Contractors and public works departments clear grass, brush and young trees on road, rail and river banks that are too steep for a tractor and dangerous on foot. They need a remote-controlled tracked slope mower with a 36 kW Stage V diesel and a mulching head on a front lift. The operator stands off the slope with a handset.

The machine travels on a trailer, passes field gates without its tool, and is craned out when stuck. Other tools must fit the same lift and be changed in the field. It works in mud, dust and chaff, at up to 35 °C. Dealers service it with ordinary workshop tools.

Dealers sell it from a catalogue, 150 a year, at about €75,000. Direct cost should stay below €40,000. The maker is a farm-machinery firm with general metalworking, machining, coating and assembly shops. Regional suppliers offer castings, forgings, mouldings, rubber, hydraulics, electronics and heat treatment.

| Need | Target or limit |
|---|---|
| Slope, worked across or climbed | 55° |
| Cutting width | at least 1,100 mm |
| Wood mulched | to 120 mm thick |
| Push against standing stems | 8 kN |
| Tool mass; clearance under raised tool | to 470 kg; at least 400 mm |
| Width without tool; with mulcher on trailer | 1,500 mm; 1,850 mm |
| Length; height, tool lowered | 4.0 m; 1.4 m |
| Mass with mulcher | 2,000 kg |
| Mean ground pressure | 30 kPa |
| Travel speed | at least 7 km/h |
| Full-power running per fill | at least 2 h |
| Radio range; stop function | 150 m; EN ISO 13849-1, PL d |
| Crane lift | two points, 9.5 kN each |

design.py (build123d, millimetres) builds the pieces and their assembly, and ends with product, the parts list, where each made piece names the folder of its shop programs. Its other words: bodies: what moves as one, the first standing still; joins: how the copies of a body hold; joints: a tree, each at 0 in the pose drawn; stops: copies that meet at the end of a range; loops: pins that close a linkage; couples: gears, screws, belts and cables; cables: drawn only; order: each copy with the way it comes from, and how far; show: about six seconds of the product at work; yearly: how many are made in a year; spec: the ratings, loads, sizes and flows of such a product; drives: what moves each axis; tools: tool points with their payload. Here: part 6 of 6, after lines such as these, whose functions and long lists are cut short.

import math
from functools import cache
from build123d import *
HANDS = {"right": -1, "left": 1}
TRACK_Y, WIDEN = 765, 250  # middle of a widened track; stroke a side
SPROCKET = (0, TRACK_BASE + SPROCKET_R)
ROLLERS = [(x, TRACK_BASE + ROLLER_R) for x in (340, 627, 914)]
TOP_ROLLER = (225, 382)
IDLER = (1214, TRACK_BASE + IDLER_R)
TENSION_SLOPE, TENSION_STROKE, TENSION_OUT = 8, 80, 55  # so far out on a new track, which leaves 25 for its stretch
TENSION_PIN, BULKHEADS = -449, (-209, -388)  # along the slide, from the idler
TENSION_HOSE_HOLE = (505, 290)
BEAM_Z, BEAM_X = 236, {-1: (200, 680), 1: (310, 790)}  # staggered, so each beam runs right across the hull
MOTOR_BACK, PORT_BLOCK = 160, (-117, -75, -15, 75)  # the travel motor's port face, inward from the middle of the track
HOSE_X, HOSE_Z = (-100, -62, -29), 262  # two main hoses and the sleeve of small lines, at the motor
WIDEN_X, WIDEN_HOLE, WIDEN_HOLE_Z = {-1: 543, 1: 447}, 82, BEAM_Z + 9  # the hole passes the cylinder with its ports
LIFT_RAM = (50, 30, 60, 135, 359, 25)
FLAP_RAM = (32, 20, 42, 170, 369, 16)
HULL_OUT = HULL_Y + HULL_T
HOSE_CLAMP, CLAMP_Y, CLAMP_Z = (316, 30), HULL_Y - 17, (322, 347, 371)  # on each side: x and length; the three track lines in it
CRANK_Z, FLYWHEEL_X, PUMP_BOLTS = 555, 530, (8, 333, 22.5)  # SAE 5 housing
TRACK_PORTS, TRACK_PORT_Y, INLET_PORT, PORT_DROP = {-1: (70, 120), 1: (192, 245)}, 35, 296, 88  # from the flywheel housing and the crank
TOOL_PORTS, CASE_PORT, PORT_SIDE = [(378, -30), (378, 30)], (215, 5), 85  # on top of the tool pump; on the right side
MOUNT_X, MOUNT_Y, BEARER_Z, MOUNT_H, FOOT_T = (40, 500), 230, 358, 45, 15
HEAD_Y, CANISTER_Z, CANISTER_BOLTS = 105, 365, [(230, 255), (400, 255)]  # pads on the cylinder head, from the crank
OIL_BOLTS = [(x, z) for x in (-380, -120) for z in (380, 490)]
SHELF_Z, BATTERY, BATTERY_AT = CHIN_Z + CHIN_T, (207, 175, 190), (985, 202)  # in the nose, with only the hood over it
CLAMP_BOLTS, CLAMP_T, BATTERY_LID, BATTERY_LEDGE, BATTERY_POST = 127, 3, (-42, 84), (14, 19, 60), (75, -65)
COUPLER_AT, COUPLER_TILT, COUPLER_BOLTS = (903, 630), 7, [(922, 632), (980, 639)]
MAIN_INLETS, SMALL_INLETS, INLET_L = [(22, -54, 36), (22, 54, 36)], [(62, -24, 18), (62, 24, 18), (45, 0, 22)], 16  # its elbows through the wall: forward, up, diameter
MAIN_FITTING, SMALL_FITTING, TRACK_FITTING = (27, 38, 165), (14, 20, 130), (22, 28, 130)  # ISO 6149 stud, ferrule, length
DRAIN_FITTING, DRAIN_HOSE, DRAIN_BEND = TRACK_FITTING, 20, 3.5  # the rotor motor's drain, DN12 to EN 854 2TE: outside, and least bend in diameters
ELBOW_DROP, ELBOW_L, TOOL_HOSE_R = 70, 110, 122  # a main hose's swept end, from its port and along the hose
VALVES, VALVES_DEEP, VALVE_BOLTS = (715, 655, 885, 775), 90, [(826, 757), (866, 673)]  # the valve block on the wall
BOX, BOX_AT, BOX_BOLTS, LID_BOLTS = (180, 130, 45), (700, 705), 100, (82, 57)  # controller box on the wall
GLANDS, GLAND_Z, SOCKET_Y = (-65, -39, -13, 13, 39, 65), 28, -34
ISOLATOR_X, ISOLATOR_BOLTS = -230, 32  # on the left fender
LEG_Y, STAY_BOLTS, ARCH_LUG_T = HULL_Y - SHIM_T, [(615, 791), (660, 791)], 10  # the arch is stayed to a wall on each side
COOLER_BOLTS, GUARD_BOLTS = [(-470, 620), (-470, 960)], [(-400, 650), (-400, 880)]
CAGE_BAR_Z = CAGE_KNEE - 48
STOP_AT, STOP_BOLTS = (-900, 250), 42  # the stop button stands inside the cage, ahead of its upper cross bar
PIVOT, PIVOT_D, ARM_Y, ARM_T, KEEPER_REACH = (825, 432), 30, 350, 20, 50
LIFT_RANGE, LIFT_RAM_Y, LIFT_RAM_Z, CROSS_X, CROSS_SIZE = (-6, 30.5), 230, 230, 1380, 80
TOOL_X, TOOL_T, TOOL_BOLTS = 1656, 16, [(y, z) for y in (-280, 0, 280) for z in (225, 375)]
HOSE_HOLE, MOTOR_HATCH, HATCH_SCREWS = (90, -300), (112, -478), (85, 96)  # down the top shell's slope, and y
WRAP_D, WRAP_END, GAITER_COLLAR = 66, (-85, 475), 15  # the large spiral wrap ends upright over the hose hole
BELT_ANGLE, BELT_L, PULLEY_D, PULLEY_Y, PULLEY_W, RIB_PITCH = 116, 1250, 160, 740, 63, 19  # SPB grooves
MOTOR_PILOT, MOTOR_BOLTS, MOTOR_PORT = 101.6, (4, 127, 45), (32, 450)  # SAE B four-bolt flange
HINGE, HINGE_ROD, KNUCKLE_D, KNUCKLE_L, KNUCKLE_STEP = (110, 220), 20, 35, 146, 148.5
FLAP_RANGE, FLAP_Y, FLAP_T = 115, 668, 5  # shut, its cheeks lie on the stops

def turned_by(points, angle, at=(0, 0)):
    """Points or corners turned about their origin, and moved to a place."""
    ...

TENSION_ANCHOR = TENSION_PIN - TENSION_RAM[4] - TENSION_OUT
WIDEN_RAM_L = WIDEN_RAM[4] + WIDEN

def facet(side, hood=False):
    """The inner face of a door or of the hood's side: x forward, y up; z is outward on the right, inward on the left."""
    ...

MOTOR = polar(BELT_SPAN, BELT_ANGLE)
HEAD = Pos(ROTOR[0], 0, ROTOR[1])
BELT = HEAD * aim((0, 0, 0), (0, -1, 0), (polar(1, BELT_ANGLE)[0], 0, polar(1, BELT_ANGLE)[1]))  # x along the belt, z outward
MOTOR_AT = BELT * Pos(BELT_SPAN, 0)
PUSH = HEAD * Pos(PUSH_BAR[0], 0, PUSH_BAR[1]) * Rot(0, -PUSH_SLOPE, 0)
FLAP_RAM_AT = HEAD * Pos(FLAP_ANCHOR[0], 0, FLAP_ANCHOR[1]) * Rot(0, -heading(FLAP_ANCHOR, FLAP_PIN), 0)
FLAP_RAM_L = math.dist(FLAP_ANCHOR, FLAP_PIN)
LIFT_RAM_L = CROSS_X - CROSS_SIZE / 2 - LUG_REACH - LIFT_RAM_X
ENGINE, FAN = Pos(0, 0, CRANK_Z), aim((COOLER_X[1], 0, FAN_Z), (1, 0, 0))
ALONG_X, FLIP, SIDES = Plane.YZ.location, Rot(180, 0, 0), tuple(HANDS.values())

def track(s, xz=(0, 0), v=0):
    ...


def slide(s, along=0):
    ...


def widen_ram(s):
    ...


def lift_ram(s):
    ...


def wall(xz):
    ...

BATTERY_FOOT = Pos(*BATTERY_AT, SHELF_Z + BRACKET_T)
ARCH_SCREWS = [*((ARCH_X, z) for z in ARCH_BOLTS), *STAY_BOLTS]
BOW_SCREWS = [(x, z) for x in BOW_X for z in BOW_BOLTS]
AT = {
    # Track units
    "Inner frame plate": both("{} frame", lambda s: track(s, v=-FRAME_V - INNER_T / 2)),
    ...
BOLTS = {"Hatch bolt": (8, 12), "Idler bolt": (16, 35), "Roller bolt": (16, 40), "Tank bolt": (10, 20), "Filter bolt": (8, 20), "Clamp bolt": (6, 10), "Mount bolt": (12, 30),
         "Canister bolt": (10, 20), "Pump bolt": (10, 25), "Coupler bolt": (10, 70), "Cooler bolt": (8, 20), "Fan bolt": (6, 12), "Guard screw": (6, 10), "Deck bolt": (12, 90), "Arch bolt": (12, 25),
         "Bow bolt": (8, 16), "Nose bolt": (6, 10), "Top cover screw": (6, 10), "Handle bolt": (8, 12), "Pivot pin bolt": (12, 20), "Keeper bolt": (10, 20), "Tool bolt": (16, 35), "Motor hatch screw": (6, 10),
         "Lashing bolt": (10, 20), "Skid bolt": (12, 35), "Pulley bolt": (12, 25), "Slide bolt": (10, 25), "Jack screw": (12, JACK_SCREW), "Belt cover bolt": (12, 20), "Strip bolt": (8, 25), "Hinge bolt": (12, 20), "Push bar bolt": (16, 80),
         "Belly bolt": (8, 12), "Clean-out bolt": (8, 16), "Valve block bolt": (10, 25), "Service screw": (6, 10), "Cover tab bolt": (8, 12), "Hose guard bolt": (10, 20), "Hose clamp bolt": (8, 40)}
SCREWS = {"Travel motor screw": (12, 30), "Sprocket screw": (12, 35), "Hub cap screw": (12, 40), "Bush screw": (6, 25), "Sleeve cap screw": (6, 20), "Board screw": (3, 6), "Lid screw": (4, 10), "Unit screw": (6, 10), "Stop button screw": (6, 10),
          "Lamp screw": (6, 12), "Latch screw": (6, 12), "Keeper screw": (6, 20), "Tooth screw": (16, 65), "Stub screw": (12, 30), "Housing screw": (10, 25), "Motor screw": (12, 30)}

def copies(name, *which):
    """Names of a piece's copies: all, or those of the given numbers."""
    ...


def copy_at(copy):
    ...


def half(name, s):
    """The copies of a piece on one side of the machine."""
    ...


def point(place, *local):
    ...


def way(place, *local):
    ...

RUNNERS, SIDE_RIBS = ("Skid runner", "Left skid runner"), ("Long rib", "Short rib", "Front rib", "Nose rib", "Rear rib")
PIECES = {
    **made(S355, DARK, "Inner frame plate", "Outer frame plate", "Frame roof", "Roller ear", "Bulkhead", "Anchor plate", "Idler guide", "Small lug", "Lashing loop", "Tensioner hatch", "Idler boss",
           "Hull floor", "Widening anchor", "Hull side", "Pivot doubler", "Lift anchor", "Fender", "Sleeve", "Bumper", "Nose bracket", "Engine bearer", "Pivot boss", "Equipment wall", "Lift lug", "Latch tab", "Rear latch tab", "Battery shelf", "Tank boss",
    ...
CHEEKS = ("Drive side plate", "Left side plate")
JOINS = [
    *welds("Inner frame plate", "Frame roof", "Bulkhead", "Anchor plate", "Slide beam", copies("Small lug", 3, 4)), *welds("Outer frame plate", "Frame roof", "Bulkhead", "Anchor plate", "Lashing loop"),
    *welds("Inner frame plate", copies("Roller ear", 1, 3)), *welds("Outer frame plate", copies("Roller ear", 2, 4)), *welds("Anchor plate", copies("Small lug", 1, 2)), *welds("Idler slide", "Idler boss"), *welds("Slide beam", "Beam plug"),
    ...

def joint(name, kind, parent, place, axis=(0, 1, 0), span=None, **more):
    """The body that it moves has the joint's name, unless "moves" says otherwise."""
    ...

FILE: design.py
JOINTS = [
    *(j for hand, s in HANDS.items() for j in (
        joint(f"{hand} widening", "slide", "hull", track(s, (WIDEN_X[s], BEAM_Z)), (0, s, 0), (-WIDEN, 0), moves=f"{hand} frame"),
        joint(f"{hand} track", "hinge", f"{hand} frame", track(s, SPROCKET), moves=f"{hand} sprocket"),
        joint(f"{hand} tensioner", "slide", f"{hand} frame", slide(s), (1, 0, 0), (-TENSION_OUT, 0), moves=f"{hand} idler slide"),
        joint(f"{hand} idler", "hinge", f"{hand} idler slide", track(s, IDLER)),
        *(joint(f"{hand} roller {k + 1}", "hinge", f"{hand} frame", track(s, xz)) for k, xz in enumerate([*ROLLERS, TOP_ROLLER])),
        joint(f"{hand} widening barrel", "hinge", "hull", widen_ram(s), span=(-1, 1)),
        joint(f"{hand} widening rod", "slide", f"{hand} widening barrel", widen_ram(s), (1, 0, 0), (-WIDEN, 0)),
        joint(f"{hand} tension barrel", "hinge", f"{hand} frame", slide(s, TENSION_ANCHOR), span=(-1, 1)),
        joint(f"{hand} tension rod", "slide", f"{hand} tension barrel", slide(s, TENSION_ANCHOR), (1, 0, 0), (-TENSION_OUT, TENSION_STROKE - TENSION_OUT)),
        joint(f"{hand} lift barrel", "hinge", "hull", lift_ram(s), (0, -1, 0), (-10, 35)),
        joint(f"{hand} lift rod", "slide", f"{hand} lift barrel", lift_ram(s), (1, 0, 0), (LIFT_RAM[4] - LIFT_RAM_L, LIFT_RAM[4] + LIFT_RAM[3] - LIFT_RAM_L)))),
    joint("lift", "hinge", "hull", Pos(PIVOT[0], 0, PIVOT[1]), (0, -1, 0), LIFT_RANGE),
    joint("rotor", "hinge", "lift", HEAD),
    joint("motor shaft", "hinge", "lift", HEAD * Pos(MOTOR[0], -PULLEY_Y, MOTOR[1])),
    joint("flap", "hinge", "lift", HEAD * Pos(HINGE[0], 0, HINGE[1]), span=(0, FLAP_RANGE)),
    joint("flap barrel", "hinge", "lift", FLAP_RAM_AT, span=(-15, 5)),
    joint("flap rod", "slide", "flap barrel", FLAP_RAM_AT, (1, 0, 0), (FLAP_RAM[4] - FLAP_RAM_L, FLAP_RAM[4] + FLAP_RAM[3] - FLAP_RAM_L)),
    joint("fan", "hinge", "hull", FAN, (0, 0, 1)),
]

ROD_ENDS = [*(end for hand, s in HANDS.items() for end in ((f"{hand} lift rod", "lift", lift_ram(s), LIFT_RAM_L), (f"{hand} widening rod", f"{hand} frame", widen_ram(s), WIDEN_RAM_L),
                                                           (f"{hand} tension rod", f"{hand} idler slide", slide(s), TENSION_PIN))), ("flap rod", "flap", FLAP_RAM_AT, FLAP_RAM_L)]

# ---- Order of assembly
UP, DOWN, FRONT, REAR, OUT, IN = (0, 0, 1), (0, 0, -1), (1, 0, 0), (-1, 0, 0), (0, 1, 0), (0, -1, 0)


def put(what, come=None, travel=None, s=None):
    """Steps for a piece's copies: each comes along its own z, or the given way, whose y is outward on the copy's side."""
    steps = {}
    for copy in (half(what, s) if s else copies(what)) if isinstance(what, str) else what:
        name, place = copy.rpartition("-")[0], copy_at(copy)[1]
        side = -1 if place.position.Y < 0 else 1
        key = tuple(way(place, 0, 0, come or 1)) if come in (None, -1) else (come[0], come[1] * side, come[2])
        steps.setdefault(key, []).append(copy)
    length = {**BOLTS, **SCREWS}.get(name, (0, 30))[1]
    return [{"put": some, "from": list(key), "travel": travel or length + 10} for key, some in steps.items()]


def threaded_in(what, *moves):
    """Steps for copies that reach their place by several moves, each (x, outward, z)."""
    return [{"put": [copy], "path": [[x, y * math.copysign(1, copy_at(copy)[1].position.Y), z] for x, y, z in moves]} for copy in (copies(what) if isinstance(what, str) else what)]


def step(some, come, travel):
    return {"put": some, "from": list(come), "travel": travel}


def group(name, steps, come=None, travel=None):
    return [{"group": name, "steps": steps}, {"put": [f"@{name}"], **({"from": list(come), "travel": travel} if come else {})}]


def first(*some):
    return [{"put": list(some)}]


def pinned(kind, k, then=None):
    """A pin and its circlip; "then" is the way out of a room too narrow to draw them straight."""
    pin, clip = (f"Small pin-{k}", f"Small circlip-{k}") if kind == "Small" else (f"Lift ram pin-{k}", f"Lift circlip-{k}")
    place = copy_at(pin)[1]
    moves = ((pin, 56 if kind == "Small" else 68), (clip, -8))
    return [{"put": [copy], "path": [way(place, 0, 0, far), list(then)]} if then else step([copy], way(place, 0, 0, math.copysign(1, far)), abs(far)) for copy, far in moves]


def bearings(kind, *numbers):
    return [step([f"{kind} inner ring-{k}", f"{kind} outer ring-{k}"], way(AT[f"{kind} inner ring"][k - 1][1], 0, 0, 1), 60) for k in numbers]


def shims(points):
    """The shims of these bolts, on both sides."""
    return [copy for copy in copies("Shim") if tuple(round(v) for v in point(copy_at(copy)[1], 0, 0, 0)[::2]) in points]


def track_unit(hand, s):
    n, out = (s + 3) // 2, (0, s, 0)
    forward = way(slide(s), 1, 0, 0)
    guide = [*first(f"Idler guide-{2 * n - 1}"), step(half("Guide cheek", s), UP, 30), step([f"Idler guide-{2 * n}"], UP, 30)]
    frame = [*first(f"Inner frame plate-{n}"), *put([f"Small lug-{n + 2}"], IN, 100), *put("Slide beam", None, 60, s), *put("Beam plug", -1, 30, s), *put([f"Roller ear-{2 * n - 1}"], OUT, 60), *put("Anchor plate", OUT, 220, s),
             step([f"Small lug-{n}"], forward, 100), *put("Bulkhead", OUT, 220, s), *group(f"{hand} idler guide", guide, forward, 320), *put("Outer frame plate", OUT, 60, s), *put([f"Roller ear-{2 * n}"], UP, 100),
             *put("Frame roof", UP, 80, s), *put("Lashing loop", None, 30, s), *put([f"Grease nipple-{n}"], None, 120)]
    idler = [*first(f"Idler slide-{n}"), *put("Idler boss", None, 70, s), *put("Idler axle", None, 110, s), *put("Idler shim", None, 60, s), *bearings("Idler bearing", 2 * n - 1, 2 * n), *put("Idler seal", s=s),
             *put("Idler wheel", None, 40, s), *put("Idler washer", s=s), *put("Idler bolt", s=s)]
    steps = [*frame, *group(f"{hand} idler", idler, forward, 480), step([f"Tension barrel-{n}", f"Tension rod-{n}"], DOWN, 300), *pinned("Small", n, (0, 0, -300)), *pinned("Small", n + 2, (0, 0, -300)),
             *put("Sprocket", REAR, 400, s), step([f"Travel motor-{n}", f"Travel hub-{n}"], (0, -s, 0), 260), *put("Travel motor screw", s=s), *put("Sprocket screw", None, 160, s), *put("Hub cap", s=s), *put("Hub cap screw", s=s),
             *put("Track hose fitting", s=s), *put("Hose guard", DOWN, 120, s), *put("Hose guard bolt", s=s)]
    for k in range(4):
        r, top = 4 * n - 3 + k, k == 3
        shaft, spacers = (f"Top roller shaft-{n}", half("Top roller spacer", s)) if top else (half("Roller shaft", s)[k], half("Roller spacer", s)[2 * k:2 * k + 2])
        steps += group(f"{hand} roller {k + 1}", [*first(f"Track roller-{r}"), step([shaft], out, 180), *bearings("Bearing", 2 * r - 1, 2 * r), *put(copies("Roller seal", 2 * r - 1, 2 * r)), *put(spacers)], UP if top else DOWN, 200)
        steps += put(copies("Large shim", 2 * r - 1, 2 * r), UP if top else DOWN, 100)
    steps += [*put("Roller bolt", s=s), *put("Tensioner hatch", OUT, 60, s), *put("Hatch bolt", s=s),
              {"put": [f"Rubber track-{n}"], "in_place": "wound"},  # an endless track, levered over sprocket and drawn-back idler
              *put("Bush keeper", -1, 520, s), *put("Beam wiper", -1, 520, s), *put("Slide bush", -1, 520, s), *put([f"Slide ring-{k}" for k in (2 * n - 1, 2 * n)], None, 80), *put([f"Spring pin-{k}" for k in (2 * n - 1, 2 * n)], None, 90)]
    return [step([f"Widening barrel-{n}", f"Widening rod-{n}"], out, 520), *pinned("Small", n + 4, (0, 0, 500)), *group(f"{hand} track unit", steps, out, 480), *(s for k, screw in enumerate(half("Bush screw", s)) for s in threaded_in([screw], (0, 30, 0), (-25 if k % 3 else 2, 0, 0), (0, 0, -200))), *pinned("Small", n + 6)]


def tank(kind, k, walls, bosses):
    dome = [*put("Oil dome"), *put("Dome lid")] if kind == "Oil" else []
    return [*walls, *put(f"{kind} tank lid", UP, 30), *put(bosses), *dome, *put([f"Filler neck-{k}"]), *(put("Suction port", DOWN, 100) if kind == "Oil" else put("Fuel pick-up", None, 600))]


def door_steps(hand, s):
    n, inward = (s + 3) // 2, way(facet(s).location, 0, 0, s)
    steps = [*first(f"{hand.title()} door-1"), step(copies("Door hook", 2 * n - 1, 2 * n), (0, -s, 0), 30), *put(copies("Clinch nut", 3 * n - 2, 3 * n - 1)), step([f"Rear door vent-{n}", f"Front door vent-{n}"], inward, 30), *put([f"Handle-{n}"]), *put(copies("Handle bolt", 2 * n - 1, 2 * n))]
    return [{"group": f"{hand} door", "steps": steps}, {"put": [f"@{hand} door"], "path": [[0, 0, 38], [0, s * 300, 0]]}]


def rotor_bearing(hand, s):
    n, inward = (s + 3) // 2, (0, -s, 0)
    return group(f"{hand} rotor bearing", [*first(f"Bearing housing-{n}"), step([f"Rotor bearing inner ring-{n}", f"Rotor bearing outer ring-{n}"], inward, 80), *[step(["Bearing circlip-1"], inward, 50)] * (s < 0),
                                           step([f"Inner seal-{n}"], inward, 50), *put([f"Grease nipple-{n + 6}"])], (0, s, 0), 140)


def skid(hand, s):
    return group(f"{hand} skid", [*first(f"{RUNNERS[s > 0]}-1"), *put("Skid web", IN, 30, s), *put("Skid gusset", OUT, 130, s), *put("Front skid gusset", OUT, 130, s)], (0, s, 0), 150)


HULL_ORDER = [*first("Hull floor-1"), *put("Widening anchor", UP, 100), *put("Hull side", OUT, 50), *put("Front doubler", FRONT, 100), *put("Lift anchor", FRONT, 100), *put("Pivot doubler", UP, 150), *put("Sleeve", None, 700), *put("Engine bearer", UP, 350), *put("Bumper", FRONT, 80),
              *put("Nose bracket", FRONT, 80), *put("Chin plate", UP, 120), *put("Battery shelf", UP, 80), *put("Pivot boss", None, 60), *put("Fender", OUT, 50), *put("Fender gusset", DOWN, 60), *put("Equipment wall", UP, 60), *put("Arch stay", UP, 60), *put("Latch tab", UP, 50), *put("Rear latch tab", UP, 50), *put("Pivot bush", None, 60),
              *put("Loom grommet"), *put("Track hose grommet"), *put("Hull plug"), *put("Sleeve cap", OUT), *put("Sleeve cap screw"), *put("Breather"), *put(copies("Grease nipple")[2:6]), *put("Hose clamp", UP, 400), *put("Hose clamp bolt")]
POWER_PACK = [*first("Engine-1"), *put("Pump stack", FRONT, 40), *put("Pump bolt"), step(["Air cleaner-1"], (0, -1, 0), 60), step(["Exhaust filter-1"], (0, 1, 0), 60), *put("Canister bolt")]
COOLING = [*first("Cooler deck-1"), *put("Cooler housing", UP, 50), *put("Fan shroud", FRONT, 60), *put(copies("Clinch nut", 7, 8, 9, 10, 15, 16)), *put("Cooler grommet", -1), *put("Antenna"), *put("Antenna nut"),
           *put("Lower cooler seal", REAR, 150), *threaded_in("Upper cooler seal", (0, 0, -30), (-150, 0, 0)), *put("Cooler", REAR, 150), *put(shims(COOLER_BOLTS), REAR, 90), *(step([seat], (0, s, 0), 60) for seat, s in zip(copies("Screen seat"), SIDES)), *put("Cooler bolt"), step(["Fan motor-1", "Fan-1"], FRONT, 60), *put("Fan bolt")]
CAGE = [*first("Cage cross bar-1"), *put("Cage sill", OUT, 60), *put("Sill sleeve", UP, 70), *put(["Cage cross bar-2"], UP, 80), *put("Hoop post", UP, 60), *put("Cage post", UP, 60), *put(["Cage cross bar-3"], REAR, 80), *put("Cage stay", OUT, 80), *put("Grille bar", UP, 60),
        *put("Hoop corner", FRONT, 100), *put("Hoop top", UP, 80), *put("Cage plate", REAR, 60), *put("Stop bracket", FRONT, 40), *put("Rear rail bracket", FRONT, 40), *put("Stop button"), *put("Stop button screw")]
HOOD = [*first("Hood shell-1"), *put("Hood brow", (1, 0, 1), 60), *put("Hood nose", FRONT, 60), *put(copies("Clinch nut", 3, 6)), *put("Side vent", IN, 30), *(s for name in ("Upper vent", "Filler vent", "Middle vent", "Nose vent") for s in put(name, DOWN, 30)),
        *put(["Handle-3"]), *put(copies("Handle bolt", 5, 6))]
TOP_BOX = [*first("Top shell-1"), *threaded_in("Middle rib", (17, 0, 0), (0, 720, 0)), *threaded_in("Box rib", (17, 0, 0), (0, 380, 0)), *put("Mount plate", REAR, 40), *put("Tool hook", REAR, 60), *put(copies("Clinch nut")[10:14])]
HOUSING = [*first("Rotor shell-1"), *put(["Counter blade-1"], FRONT, 60), *put(["Counter blade-2"], DOWN, 60), *put("Fixed knuckle", FRONT, 50),
           *group("top shell", TOP_BOX, UP, 350), *put("Push bar ear", UP, 60), *put("Flap anchor", UP, 60),
           *(s for name in CHEEKS for s in put(name, OUT, 60)), *put("Anti-wrap ring", IN, 60), *put("Flap stop"), *(s for name in ("Right side flange", "Left side flange", *SIDE_RIBS, "Jack block", "Cover post") for s in put(name, OUT, 60))]
DRUM = [*first("Drum tube-1"), *(step([bar], way(copy_at(bar)[1], 1, 0, 0), 80) for bar in copies("Drum bar")), *put("Drum disc"), *put("Balance weight"), *put("Tooth holder", None, 120), *put("Limiter ring", None, 170), *(step([tooth], way(copy_at(tooth)[1], 1, 0, 0), 80) for tooth in copies("Tooth")), *put("Tooth screw")]
FLAP = [*first("Flap-1"), *put("Knuckle", (-1, 0, -1), 50), *put("Flap cheek", OUT, 30), *put("Flap lug", REAR, 40), *put("Flap strip", -1), *put(["Strip clamp-1"], -1), *put(copies("Strip bolt")[:7]), *put(copies("Strip nut")[:7])]
PUSH_BAR_ORDER = [*first("Push bar-1"), *put("Push horn", None, 60), *put("Horn cap"), *put("Push arm", REAR, 60), step(copies("Push brace"), way(PUSH, 0, 0, 1), 80), *put(copies("Joint plate", 2, 3), IN, 30), *put("Front leg", DOWN, 100), *put(copies("Leg sleeve", 1, 3), OUT, 60), *put(copies("Joint plate", 1, 4), OUT, 30)]
HEAD_ORDER = [
    *HOUSING, *put("Rear skirt", -1), *put(["Strip clamp-2"], -1), *put(copies("Strip bolt")[7:]), *put(copies("Strip nut")[7:]),
    *group("drum", DRUM, (1, 0, -1), 500), *put("Drive stub", None, 80), *put("Left stub", None, 80), *put("Stub screw"),
    *(s for hand, side in HANDS.items() for s in rotor_bearing(hand, side)), *put("Stub circlip"), *put("Shaft seal", None, 70), *put("End cap seal"), *put("Housing screw"), *put("Seal sleeve", None, 70),
    *group("rotor motor", [*first("Motor slide-1"), step(["Rotor motor-1", "Motor shaft-1"], (0, 1, 0), 120), *put("Motor screw")], (0, -1, 0), 270), *put("Slide bolt"),
    {"group": "jack screw", "steps": [*first("Jack screw-1"), *put("Jam nut", -1, 80)]}, {"put": ["@jack screw"], "path": [way(BELT, -58, 0, 0), [0, -150, 0]]},
    *(step([key], way(copy_at(key)[1], 1, 0, 0), 20) for key in copies("Key")), *put("Pulley", None, 60), *put("End washer"), *put("Pulley bolt"),
    {"put": ["Belt-1"], "in_place": "wound"},  # an endless belt, laid on while the motor is slid in
    *group("belt cover", [*first("Belt cover wall-1"), *put("Belt cover face", None, 140), *put("Cover tab", -1), *put("Cover plug")], (0, -1, 0), 140), *put("Belt cover bolt"), *put("Cover tab bolt"), *put("Motor hatch"), *put("Motor hatch screw"), *put("Head grommet"),
    *(s for hand, side in HANDS.items() for s in skid(hand, side)), *put("Skid bolt"), *put("Skid nut"), *put("Lashing plate", OUT, 40), *put("Lashing bolt"),
    *group("flap", FLAP, (1, 0, 1), 200), *put("Hinge rod", None, 1400), *put("Hinge bolt"), {"put": ["Flap barrel-1", "Flap rod-1"], "path": [way(FLAP_RAM_AT, 0, 0, 45), [0, 0, 250]]}, *pinned("Small", 9), *pinned("Small", 10),
    *group("push bar", PUSH_BAR_ORDER, UP, 120), *(s for n in (1, 2) for s in group(f"rear leg {n}", [*first(f"Rear leg-{n}"), *put([f"Leg sleeve-{2 * n}", f"Knee sleeve-{n}"], OUT, 60)], REAR, 120)), *threaded_in(copies("Large shim")[16:], (0, 0, 110), (0, -150, 0), (0, 0, 600)), *put("Push bar bolt"), *put("Push bar nut")]
ORDER = [
    *HULL_ORDER, *(s for hand, side in HANDS.items() for s in track_unit(hand, side)),
    *group("oil tank", [*tank("Oil", 1, [*first("Oil tank shell-1"), *put("Oil tank end", UP, 220), *put("Oil tank baffle", UP, 220)], copies("Tank boss")[:8]), *put("Drain plug"), *put("Filter flange"), *put("Clean-out flange"),
                        *put("Return filter", UP, 200), *put("Filter bolt"), *put("Clean-out gasket"), *put("Clean-out cover"), *put("Clean-out bolt")], UP, 400), *put(shims(OIL_BOLTS[::2]), UP, 220), *put(shims(OIL_BOLTS[1::2]), UP, 110),
    *group("fuel tank", tank("Fuel", 2, [*first("Fuel tank floor-1"), step(["Fuel tank half-1"], UP, 30), step(["Fuel tank half-2"], (0, -1, 0), 200), *put("Tank doubler", OUT, 30)], copies("Tank boss")[8:]), UP, 500), *put("Tank bolt"),
    *put("Engine mount"), *group("power pack", POWER_PACK, UP, 650), *threaded_in("Mount bolt", (0, 0, 35), (0, 35, 0), (0, 0, 700)),
    *threaded_in("Valve block", (0, -10, 0), (0, 0, 450)), *put("Valve block bolt"), *put("Multi coupler", OUT, 100), *put("Coupler bolt"), *put("Coupler nut"), *put("Small hose fitting", None, 300), *put("Drain hose fitting", None, 300), *put("Main hose fitting", None, 300), *put("Main hose elbow", None, 25),
    *put("Controller box"), *put("Radio receiver"), *put("Battery isolator"), *put("Unit screw"), *put("Controller board", None, 60), *put("Board screw"), *put("Controller lid"), *put("Lid screw"),
    *group("cooling", COOLING, UP, 300), *group("fan guard", [*first("Fan guard-1"), *put(copies("Clinch nut")[16:])], UP, 600), *put("Guard screw"), *put("Oil hatch", UP, 330),
    *group("cage", CAGE, REAR, 550), *threaded_in("Deck bolt", (0, 0, 100), (0, 200, 0)), *put("Deck nut"),
    *put("Hood bow", UP, 700), *threaded_in(shims(BOW_SCREWS), (40, 0, 0), (0, 0, 700)), *put("Bow bolt"),
    *group("roll bar", [*first("Roll bar arch-1"), *put("Roll bar beam"), *put("Front rail bracket", REAR, 40), *put("Arch lug", FRONT, 40), *put("Arch gusset", FRONT, 40), *put("Lifting eye", None, 50)], UP, 700),
    *threaded_in(shims(ARCH_SCREWS[:2]), (25, 0, 0), (0, 0, 490), (200, 0, 0), (0, 0, 300)), *put(shims(STAY_BOLTS), UP, 130), *put("Arch bolt"),
    *group("lift frame", [*first("Lift cross member-1"), *put("Lift lug", REAR, 40), *put("Lift arm", OUT, 40), *put("Arm gusset", UP, 80), *put("Tool plate", FRONT, 40)], FRONT, 600),
    *put("Pivot pin", None, 70), *put("Pin keeper", OUT, 30), *put("Pivot pin bolt"), *put("Keeper bolt"),
    *(s for n in (1, 2) for s in (step([f"Lift barrel-{n}", f"Lift rod-{n}"], DOWN, 100), *pinned("Lift", n), *pinned("Lift", n + 2))),
    {"group": "head", "steps": HEAD_ORDER}, {"put": ["@head"], "path": [[0, 0, 40], [300, 0, 0]]}, *put("Tool bolt"), *put("Belly hatch", DOWN, 60), *put("Belly bolt"),
    {"put": ["Top cover-1"], "path": [[0, 0, 12], [-40, 0, 0], [-100, 0, 100]]}, *threaded_in("Top cover screw", (0, 0, 20), (-60, 0, 0), (0, 0, 200)), *put("Work lamp"), *put("Lamp screw"),
    *(s for n, hand in enumerate(HANDS, 1) for s in group(f"{hand} rail", [*first(f"Top rail-{n}"), *put(copies("Rail sleeve", 2 * n - 1, 2 * n), None, 60)], UP, 80)), *put("Clamping lever", None, 80),
    *put("Chaff screen", UP, 650), *put("Service screw"), *put("Battery", UP, 650), *put("Battery clamp", UP, 650), *put("Clamp bolt"),
    *(s for hand, side in HANDS.items() for s in door_steps(hand, side)), {"group": "hood", "steps": HOOD}, {"put": ["@hood"], "path": [[40, 0, 12.5], [0, 0, 600]]},
    *put("Nose bolt"), *(step([f"Latch-{k}", f"Latch keeper-{k}"], way(place, 0, 0, 1), 40) for k, (_, place) in enumerate(AT["Latch"], 1)), *put("Latch screw"), *put("Keeper screw"),
]

# ---- Cables and hoses
# Twin hoses and looms are drawn as one line, spiral wrap as a sleeve with its seam, and most without their elbows, plugs and ties
def run(d, *corners, finish="black rubber", bend=3.3):
    """A cable along corners that are rounded to so many diameters, or to their fourth number. A body's name among them carries the corners after it."""
    body, spots, through = "hull", [], []
    for corner in corners:
        if isinstance(corner, str):
            body = corner
        else:
            spots.append((body, Vector(corner[:3]), corner[3] if len(corner) > 3 else bend * d))
    ways = [(b - a).normalized() for (_, a, _), (_, b, _) in zip(spots, spots[1:])]
    for (body, p, radius), before, after in zip(spots, ways[:1] + ways, ways + ways[-1:]):
        back = radius * math.tan(math.radians(before.get_angle(after)) / 2)
        for q, along in ((p - before * back, before), (p + after * back, after))[back < 2:]:
            if not through or math.dist(q, through[-1][1]) > 2:
                through.append([body, [round(v, 1) for v in q], [round(v, 3) for v in along]])
    return {"d": d, "finish": finish, "through": through}


def wrapped(line, pitch, seam):
    """A sleeve, and the seam of its spiral wrap, which winds round it by quarter turns."""
    r, spoke, through = (line["d"] - seam / 3) / 2, Vector(0, 1, 0), []
    for (body, p, before), (_, q, after) in zip(line["through"], line["through"][1:]):
        edge = Edge.make_line(p, q) if before == after else Edge.make_tangent_arc(p, before, q)
        steps = round(4 * edge.length / pitch)
        for k in range(steps):
            along = edge % (k / steps)
            spoke = along.cross(spoke).normalized()
            onward = (along.cross(spoke) * (2 * math.pi * r) + along * pitch).normalized()
            through.append([body, [round(v, 1) for v in edge @ (k / steps) + spoke * r], [round(v, 3) for v in onward]])
    return [line, {"d": seam, "finish": "dark grey plastic", "through": through[1:-2]}]


def gland(k):
    """From the plug on the controller board, out through its gland."""
    return [point(wall(BOX_AT), GLANDS[k], y, GLAND_Z) for y in (SOCKET_Y, -BOX[1] / 2 - 48)]


def ferrule(name, k, beyond):
    length = {"Main": MAIN_FITTING, "Small": SMALL_FITTING, "Drain": DRAIN_FITTING}[name][2]
    return [point(AT[f"{name} hose fitting"][k][1], 0, 0, z) for z in (length, length + beyond)]


def on_engine(x, y, z):
    return x, y, CRANK_Z + z


def terminal(k, above=0):
    """The battery's plus (1) or minus (-1) post."""
    return point(BATTERY_FOOT, k * BATTERY_POST[0], BATTERY_POST[1], BATTERY[2] - 1 + above)


def inlet(k, beyond):
    """From an elbow of the coupler, inward."""
    x, z, _ = turned_by(MAIN_INLETS + SMALL_INLETS, COUPLER_TILT, COUPLER_AT)[k]
    return [(x, INLET_L - HULL_OUT + y, z) for y in (0, beyond)]


def tool_hose(k, straight):
    """A half turn in the nose, from a port of the tool pump to the coupler."""
    ends = [AT["Main hose elbow"][n][1] for n in (k, k + 2)]
    start, end = (point(place, ELBOW_L, 0, ELBOW_DROP) for place in ends)
    x = end[0] + straight + TOOL_HOSE_R
    return run(28, start, (x, *start[1:], TOOL_HOSE_R), (x, *end[1:], TOOL_HOSE_R), end)


def track_lines(hand, s):
    """Two main hoses (DN12 to ISO 18752, 350 bar, least bend R 90); a sleeve with the drain, brake, tension and widening lines and the encoder's lead; its branches.

    From the clamp on the hull's side they swing in a free loop to the hose guard, and lie in it out to the motor. Narrowing pushes guard and fittings
    through the window, and the loop grows toward the middle of the hull: it stays over R 90, and clear of the suction hose.
    """
    frame, low, seat = f"{hand} frame", 304, TRACK_Y - MOTOR_BACK

    def hand_side(*corners):
        return [c if isinstance(c, str) else (c[0], s * c[1], *c[2:]) for c in corners]

    def to_motor(k, d, start, lane, turn, leave, sag, r):
        x, z, end = HOSE_X[k], CLAMP_Z[2 - k], seat - TRACK_FITTING[2] * (k < 2)
        line = run(d, *start, *hand_side((*lane, low, r), (turn, CLAMP_Y, z, r), (leave, CLAMP_Y, z, 150), (x, sag, HOSE_Z, r + 12), frame, (x, end, HOSE_Z)))
        line["through"][-2][0] = frame  # the loop's outer end moves with the guard
        return line

    feed = [(802, -250, 655), (802, -250, 480), (802, -82, 400), (760, -82, low)] if s < 0 else [(845, -234, 757), (845, -120, 757), (857, 112, 757), (857, 112, 480), (840, 82, 400), (812, 82, low)]
    lead = [(725, -280, 560), (715, -110, 500), (690, -88, low + 8)] if s < 0 else [(700, -200, 640), (700, -110, 700), (700, 88, 700), (700, 86, low + 8)]
    mains = [hand_side(on_engine(FLYWHEEL_X + port, TRACK_PORT_Y, -PORT_DROP), (FLYWHEEL_X + port, lane, low, 92)) for port, lane in zip(TRACK_PORTS[s], (35, 59))]
    branch = (WIDEN_X[s] + 50, 84, low - 4) if s < 0 else (478, 140, low + 2)
    return [to_motor(0, 22, mains[0], (410, 35), 430, 262, 128, 92), to_motor(1, 22, mains[1], (446, 59), 440, 235, 170, 92), to_motor(2, 20, feed, (478, 82), 478, 195, 205, 70), run(5, (713, -305, 585), *lead),
            run(10, frame, *hand_side((HOSE_X[2], seat + 8, SPROCKET[1] + PORT_BLOCK[3]), (HOSE_X[2], seat + 8, 322), (150, seat + 10, 310), (330, 642, 294), (TENSION_HOSE_HOLE[0], 630, TENSION_HOSE_HOLE[1]), (TENSION_HOSE_HOLE[0], TRACK_Y - 11, TENSION_HOSE_HOLE[1] - 2))),
            run(14, *hand_side(branch, (WIDEN_X[s] + 2, 175, 296), f"{hand} widening barrel", (WIDEN_X[s] + 2, 218, 282)))]


# Hydraulics: each track pump (20 cc, 52 l/min, 320 bar) feeds its travel motor in a closed loop, the tool pump (30 cc, 80 l/min, 320 bar) the rotor motor by two
# hoses (DN19 to ISO 18752, least bend R 120) to the coupler. Charge and gear pumps draw 50 l/min through a 32 bore (1 m/s).
#   The rotor motor's leakage and flushing oil, 12 l/min, go back to the tool pump's case in a 12 bore.
# The gear pump (15 l/min, 200 bar) feeds the valve block for lift, flap, widening, tension, brakes and fan. Its return gallery also takes the 35 l/min of case and flushing oil,
# and all 50 l/min pass the cooler (10 kW, a drop of 7 K) and the filter, in a 19 bore; their bypass valves keep the pumps' cases under 3 bar when the oil is cold.
#   The widening cylinders' bore side is relieved at 150 bar, so they push and pull with 29 kN.
#   Lift, flap and tension cylinders have no valves of their own: float, the flap's relief and the accumulators lie between the block's seat valves and the cylinders.
#   Each tensioner is charged at 80 bar (10 kN) through a check valve. Its accumulator is precharged to 175 bar (22 kN), just over the peak track pull on the
#   idler (21 kN): only a stone or a stump pushes the idler back, by 30 at 195 bar. The slacken valve lets both tensioners off to change a track.
# Starter rail, 12 V, 250 A for seconds: battery (50 Ah) > starter and alternator (55 A), 35 mm2; back from the engine block through the isolator.
# Control rail, 12 V, 20 A at most: the battery's 30 A fuse > controller J6 > engine block, 2 x 4 mm2; there a switching 5 V regulator feeds logic, CAN and
#   encoders (0.3 A), and a 0.5 A fuse each the receiver and the stop circuit.
# Coil rail, 12 V, 16 A at most: the control rail behind two 35 A relays in series. Each has its own loop through a contact of the stop button (J2) and one of the
#   receiver (J1), K1 on the plus side and K2 on the earth side. The controller reads both loops and both relays' contacts, tries them at each start, and can drop K1.
#   High-side switches, each with a resettable fuse and read back by the controller, feed six pump coils (1.1 A, J4), eleven valve coils (1.5 A, J5), the lamp (1.5 A) and the engine's run input (J3).
#   When the rail drops, the pumps centre, the spring brakes close, the seat valves hold and the engine stops.
# J1: radio receiver with tilt sensor, 12 V and CAN. J2: stop button alone. J3: engine control unit, CAN, lamp, fan encoder. One cable passes each gland.
# J4 also reads the two travel encoders, J5 the rotor's encoder through the coupler. No two plugs are alike: J1 to J5 have 8, 4, 10, 12 and 16 ways, and J6 is of a larger series.
CABLES = [
    *(line for hand, s in HANDS.items() for line in track_lines(hand, s)),
    run(42, (-138, 0, 300), (-40, 0, 300), (100, 0, 309), (FLYWHEEL_X + INLET_PORT, 0, 309), on_engine(FLYWHEEL_X + INLET_PORT, 0, -PORT_DROP)),  # suction
    tool_hose(0, 2), tool_hose(1, 30),
    run(14, *inlet(2, 185), (868, -135, 730), (868, -234, 735)), run(14, *inlet(3, 130), (868, -180, 762), (868, -234, 762)),  # flap lines
    run(DRAIN_HOSE, *inlet(4, 90), (926, -125, 555), (926, -75, 555), bend=DRAIN_BEND),  # the rotor motor's drain, to the tool pump's case
    run(28, *(on_engine(FLYWHEEL_X + CASE_PORT[0], y, CASE_PORT[1]) for y in (-PORT_SIDE, -255)), (FLYWHEEL_X + CASE_PORT[0], -255, VALVES[1])),  # the pumps' case drain, up to the valve block's return gallery
    run(16, on_engine(990, -45, 0), (990, -165, 555), (880, -200, 500), (835, -250, 540), (835, -250, 655)),  # gear pump to valve block
    run(18, (870, -300, 655), (870, -290, 480), (935, -120, 470), (960, -120, 385), "right lift barrel", (985, -120, 275), (963, -219, 262)),  # twin hoses to the lift
    run(18, (835, -295, 655), (845, -265, 440), (890, -100, 440), (920, 120, 470), (960, 120, 385), "left lift barrel", (985, 120, 275), (963, 219, 262)),
    run(20, (715, -250, 755), (560, -255, 785), (-285, -255, 785), (-285, -42, 795)),  # twin hose to the fan
    run(28, (VALVES[0], -252, 675), (590, -245, 675), (300, -262, 622), (-60, -262, 608), (-250, -300, 606), (-410, -300, 606)),  # return gallery to cooler
    run(28, (-410, -300, 940), (-296, -300, 940), (-298, 190, 880), (-302, 190, 589), (-208, 190, 589)),  # cooler to return filter
    run(32, on_engine(36, 70, 305), (-40, 70, 868), (-250, 300, 940), (-410, 300, 940)), run(32, (-410, 300, 600), (-300, 300, 600), (58, 258, 595), on_engine(58, 120, 20)),  # coolant
    run(50, on_engine(125, -215, CANISTER_Z), (-45, -215, 920), (-72, 212, 722), on_engine(180, 190, 150)),  # intake
    run(44, on_engine(310, 190, 150), (458, 205, 705), (458, 215, 840), finish="stainless steel", bend=3.05),  # exhaust
    run(10, (616, 141, 933), (616, 141, 972), (558, 212, 972), (558, 212, 605), (440, 212, 605), on_engine(392, 163, 50)),  # fuel, feed and return, 50 clear of the exhaust
    # To the head: main hoses, drain and encoder lead in the large spiral wrap, flap lines in the small one
    run(30, *ferrule("Main", 0, 130), (1392, -400, 790), bend=4), run(30, *ferrule("Main", 1, 120), (1378, -385, 830), bend=4),
    *(run(14, *ferrule("Small", k, 150), (x, y, 790)) for k, (x, y) in enumerate(((1394, -376), (1370, -380)))),
    run(DRAIN_HOSE, *ferrule("Drain", 0, 130), (1378, -416, 790), bend=DRAIN_BEND), run(5, (1046, -381, 677), (1285, -390, 705), (1366, -404, 790)),
    *wrapped(run(WRAP_D, (1386, -396, 770), (1405, -392, 1110), "lift", (1700, -310, 1212), (1905, -300, 1010), point(HEAD, WRAP_END[0], HOSE_HOLE[1], WRAP_END[1]), finish="black plastic", bend=3.4), 48, 5),
    run(28, "lift", (1910, -312, 745), (1906, -303, 615), point(MOTOR_AT, 0, -MOTOR_PORT[0], MOTOR_PORT[1]), bend=4.3), run(28, "lift", (1917, -283, 745), (1908, -268, 552), point(MOTOR_AT, 0, *MOTOR_PORT), bend=4.3),
    run(DRAIN_HOSE, "lift", (1935, -302, 745), (1942, -302, 535), (1950, -520, 535), (1873, -520, 569), bend=DRAIN_BEND),
    *wrapped(run(34, (1440, -385, 1000), "lift", (1730, -450, 1130), (1748, -450, 748), (1795, -170, 820), "flap barrel", (1864, -4, 826), finish="black plastic"), 24, 3),
    run(5, "lift", (1934, -318, 745), (1930, -325, 610), (1909, -490, 599), (1885, -490, 601)),
    # Battery and starter
    run(10, terminal(1), terminal(1, 42), (900, 60, 790), (760, -60, 760), (600, -195, 720), (560, -200, 560), (480, -200, 560), on_engine(445, -180, 25), finish="red rubber"),
    run(10, terminal(-1), terminal(-1, 60), (760, -35, 790), (610, -170, 740), (585, -175, 510), (520, -250, 500), (470, -290, 520), (200, -290, 520), (110, -268, 525), (10, -262, 556), (-80, -215, 556), (-80, 300, 556), (ISOLATOR_X - 10, 312, 556), (ISOLATOR_X - 10, 377, 556)),
    run(10, (ISOLATOR_X + 10, 377, 556), (ISOLATOR_X + 10, 326, 556), (-130, 314, 556), (-20, 314, 556), (120, 220, 505), on_engine(120, 120, -50)),
    run(8, on_engine(110, -120, -70), (110, -170, 475), (100, -170, 393), (70, -170, BEARER_Z)),  # earth strap to the hull
    run(8, on_engine(250, -180, 25), (195, -195, 595), (185, -195, 675), on_engine(150, -195, 125), finish="red rubber"),
    # Controller
    run(7, *gland(0), (577, -358, 592), (577, -350, 874), (602, -350, 874)),  # receiver
    run(4, (617, -345, 830), (580, -345, 830), (580, -345, 880), (584, -288, 880), (530, -290, 850), (470, -318, 835), (-200, -318, 900), (-340, -310, 960), (-397, -303, 962), (-397, -200, 1096), (-449, -200, 1096)),  # antenna
    run(8, *gland(1), (652, -295, 590), (575, -250, 588), (110, -268, 568), (-370, -300, 580), (-398, -306, 573), (-413, -308, 564), (-545, -310, 564), (-625, -352, 549), (-900, -352, 549), (-900, 250, 549), (*STOP_AT, CAGE_BAR_Z - 1)),  # stop button
    run(9, *gland(2), (664, -330, 582), (650, -280, 585), (600, -255, 635), (540, -212, 665), (420, -195, 695), on_engine(380, -165, 140)),  # engine loom, and its branches:
    run(6, (630, -270, 607), (590, -290, 635), (574, -300, 720), (574, -280, 960), (573, -135, 1005), (573, -135, 1063)),  # lamp
    run(5, (640, -275, 597), (560, -258, 600), (480, -246, 596), (110, -250, 578), (-200, -275, 575), (-245, -245, 640), (-262, -40, 730), (-262, -20, 763)),  # fan encoder
    run(9, *gland(3), (713, -290, 584), (720, -150, 620), on_engine(747, -78, 95)), run(6, (719, -165, 616), (617, -130, 647), on_engine(617, -78, 95)), run(6, (719, -165, 616), (877, -110, 670), on_engine(877, -95, 78)),  # pump coils
    run(9, *gland(4), (712, -314, 562), (768, -278, 600), (770, -150, 640), (770, -150, 715), (770, -189, 715)),  # valve coils
    run(11, gland(5)[0], (765, -358, 618), (782, -358, 570), (778, -275, 570), (775, -110, 565), (810, -115, 780), (890, 20, 802)),  # two-core supply, parted for battery and engine block:
    run(6, (890, 20, 802), (1045, 110, 790), terminal(1), finish="red rubber"), run(6, (777, -245, 569), (740, -232, 520), (570, -215, 490), (500, -222, 510), on_engine(500, -172, -42)),
]

product = {
    "name": "Remote-controlled tracked slope mower with forestry mulcher",
    "yearly": 150,
    "pieces": PIECES,
    "bodies": {body: [copy for name in AT for copy in copies(name) if copy_at(copy)[0] == body] for body in ["hull", *(j["moves"] for j in JOINTS)]},
    "joins": JOINS,
    "joints": JOINTS,

    "stops": [stop for n, hand in enumerate(HANDS, 1) for stop in (
                  *({"joint": f"{hand} widening", "at": at, "between": [f"Widening rod-{n}", f"Widening barrel-{n}"]} for at in (-WIDEN, 0)),
                  {"joint": f"{hand} tensioner", "at": -TENSION_OUT, "between": [f"Tension rod-{n}", f"Tension barrel-{n}"]},
                  {"joint": f"{hand} tensioner", "at": 0, "between": [f"Idler wheel-{2 * n - 1}", f"Rubber track-{n}"]},  # a stretched track lets the idler go 25 further
                  {"joint": "flap", "at": FLAP_RANGE, "between": [f"Flap cheek-{n}", f"Flap stop-{n}"]})],
    # Each piston rod's fork closes its linkage; the strokes of the lift and flap cylinders end the lift's range and the flap's way up
    "loops": [{"between": [piston, body], "at": point(ram, length, 0, 0), "axis": way(ram, 0, 1, 0)} for piston, body, ram, length in ROD_ENDS],
    "couples": [{"follows": "motor shaft", "drive": "rotor", "between": ["Pulley-2", "Pulley-1"], "belt": "Belt-1"},
                *({"follows": f"{hand} {wheel}", "drive": f"{hand} track", "between": [copy, f"Sprocket-{n}"], "belt": f"Rubber track-{n}"} for n, hand in enumerate(HANDS, 1)
                  for wheel, copy in [("idler", f"Idler wheel-{2 * n - 1}"), *((f"roller {k}", f"Track roller-{4 * n - 4 + k}") for k in range(1, 5))])],
    "drives": [*(d for n, hand in enumerate(HANDS, 1) for d in (
                   {"joint": f"{hand} track", "by": [f"Travel motor-{n}", f"Travel hub-{n}"], "rated": 1500, "peak": 1800, "speed": 740, "brake": True},
                   {"joint": f"{hand} widening", "by": [f"Widening barrel-{n}", f"Widening rod-{n}"], "rated": 25000, "peak": 29000, "speed": 50, "brake": True},
                   {"joint": f"{hand} tensioner", "by": [f"Tension barrel-{n}", f"Tension rod-{n}"], "rated": 10000, "peak": 15000, "speed": 20})),
               {"joint": "lift", "by": ["Lift barrel-1", "Lift rod-1"], "rated": 11000, "peak": 14000, "speed": 9, "brake": True},
               {"joint": "rotor", "by": ["Rotor motor-1", "Motor shaft-1"], "rated": 120, "peak": 145, "speed": 16000},
               {"joint": "flap", "by": ["Flap barrel-1", "Flap rod-1"], "rated": 170, "peak": 190, "speed": 40, "brake": True},
               {"joint": "fan", "by": ["Fan motor-1", "Fan-1"], "rated": 6, "peak": 11, "speed": 16800}],
    "tools": [{"on": "Tool plate-1", "at": [TOOL_X, 0, 300], "payload_kg": 60}],
    "cables": CABLES,
    "order": ORDER,
    "show": [{"move": {"lift": 25, "right widening": -WIDEN, "left widening": -WIDEN}, "seconds": 1.5},
             {"move": {"lift": 0, "right widening": 0, "left widening": 0, "rotor": 360, "fan": 720, "flap": 70}, "seconds": 1.5},
             {"move": {"right track": 360, "left track": 360, "rotor": 2160, "fan": 2880}, "seconds": 2.5, "steady": True},
             {"move": {"flap": 0, "lift": 15, "rotor": 2520}, "seconds": 1}],
    "spec": {"grams": 1810000, "volts": 12, "use": "vehicle, outdoor",
             "loads": [{"on": "Push bar-1", "newtons": 8000, "way": [-1, 0, 0], "at": point(PUSH, 0, 0, 0)}, *({"on": eye, "newtons": 9500, "way": [0, 0, 1]} for eye in copies("Lifting eye"))]},
}
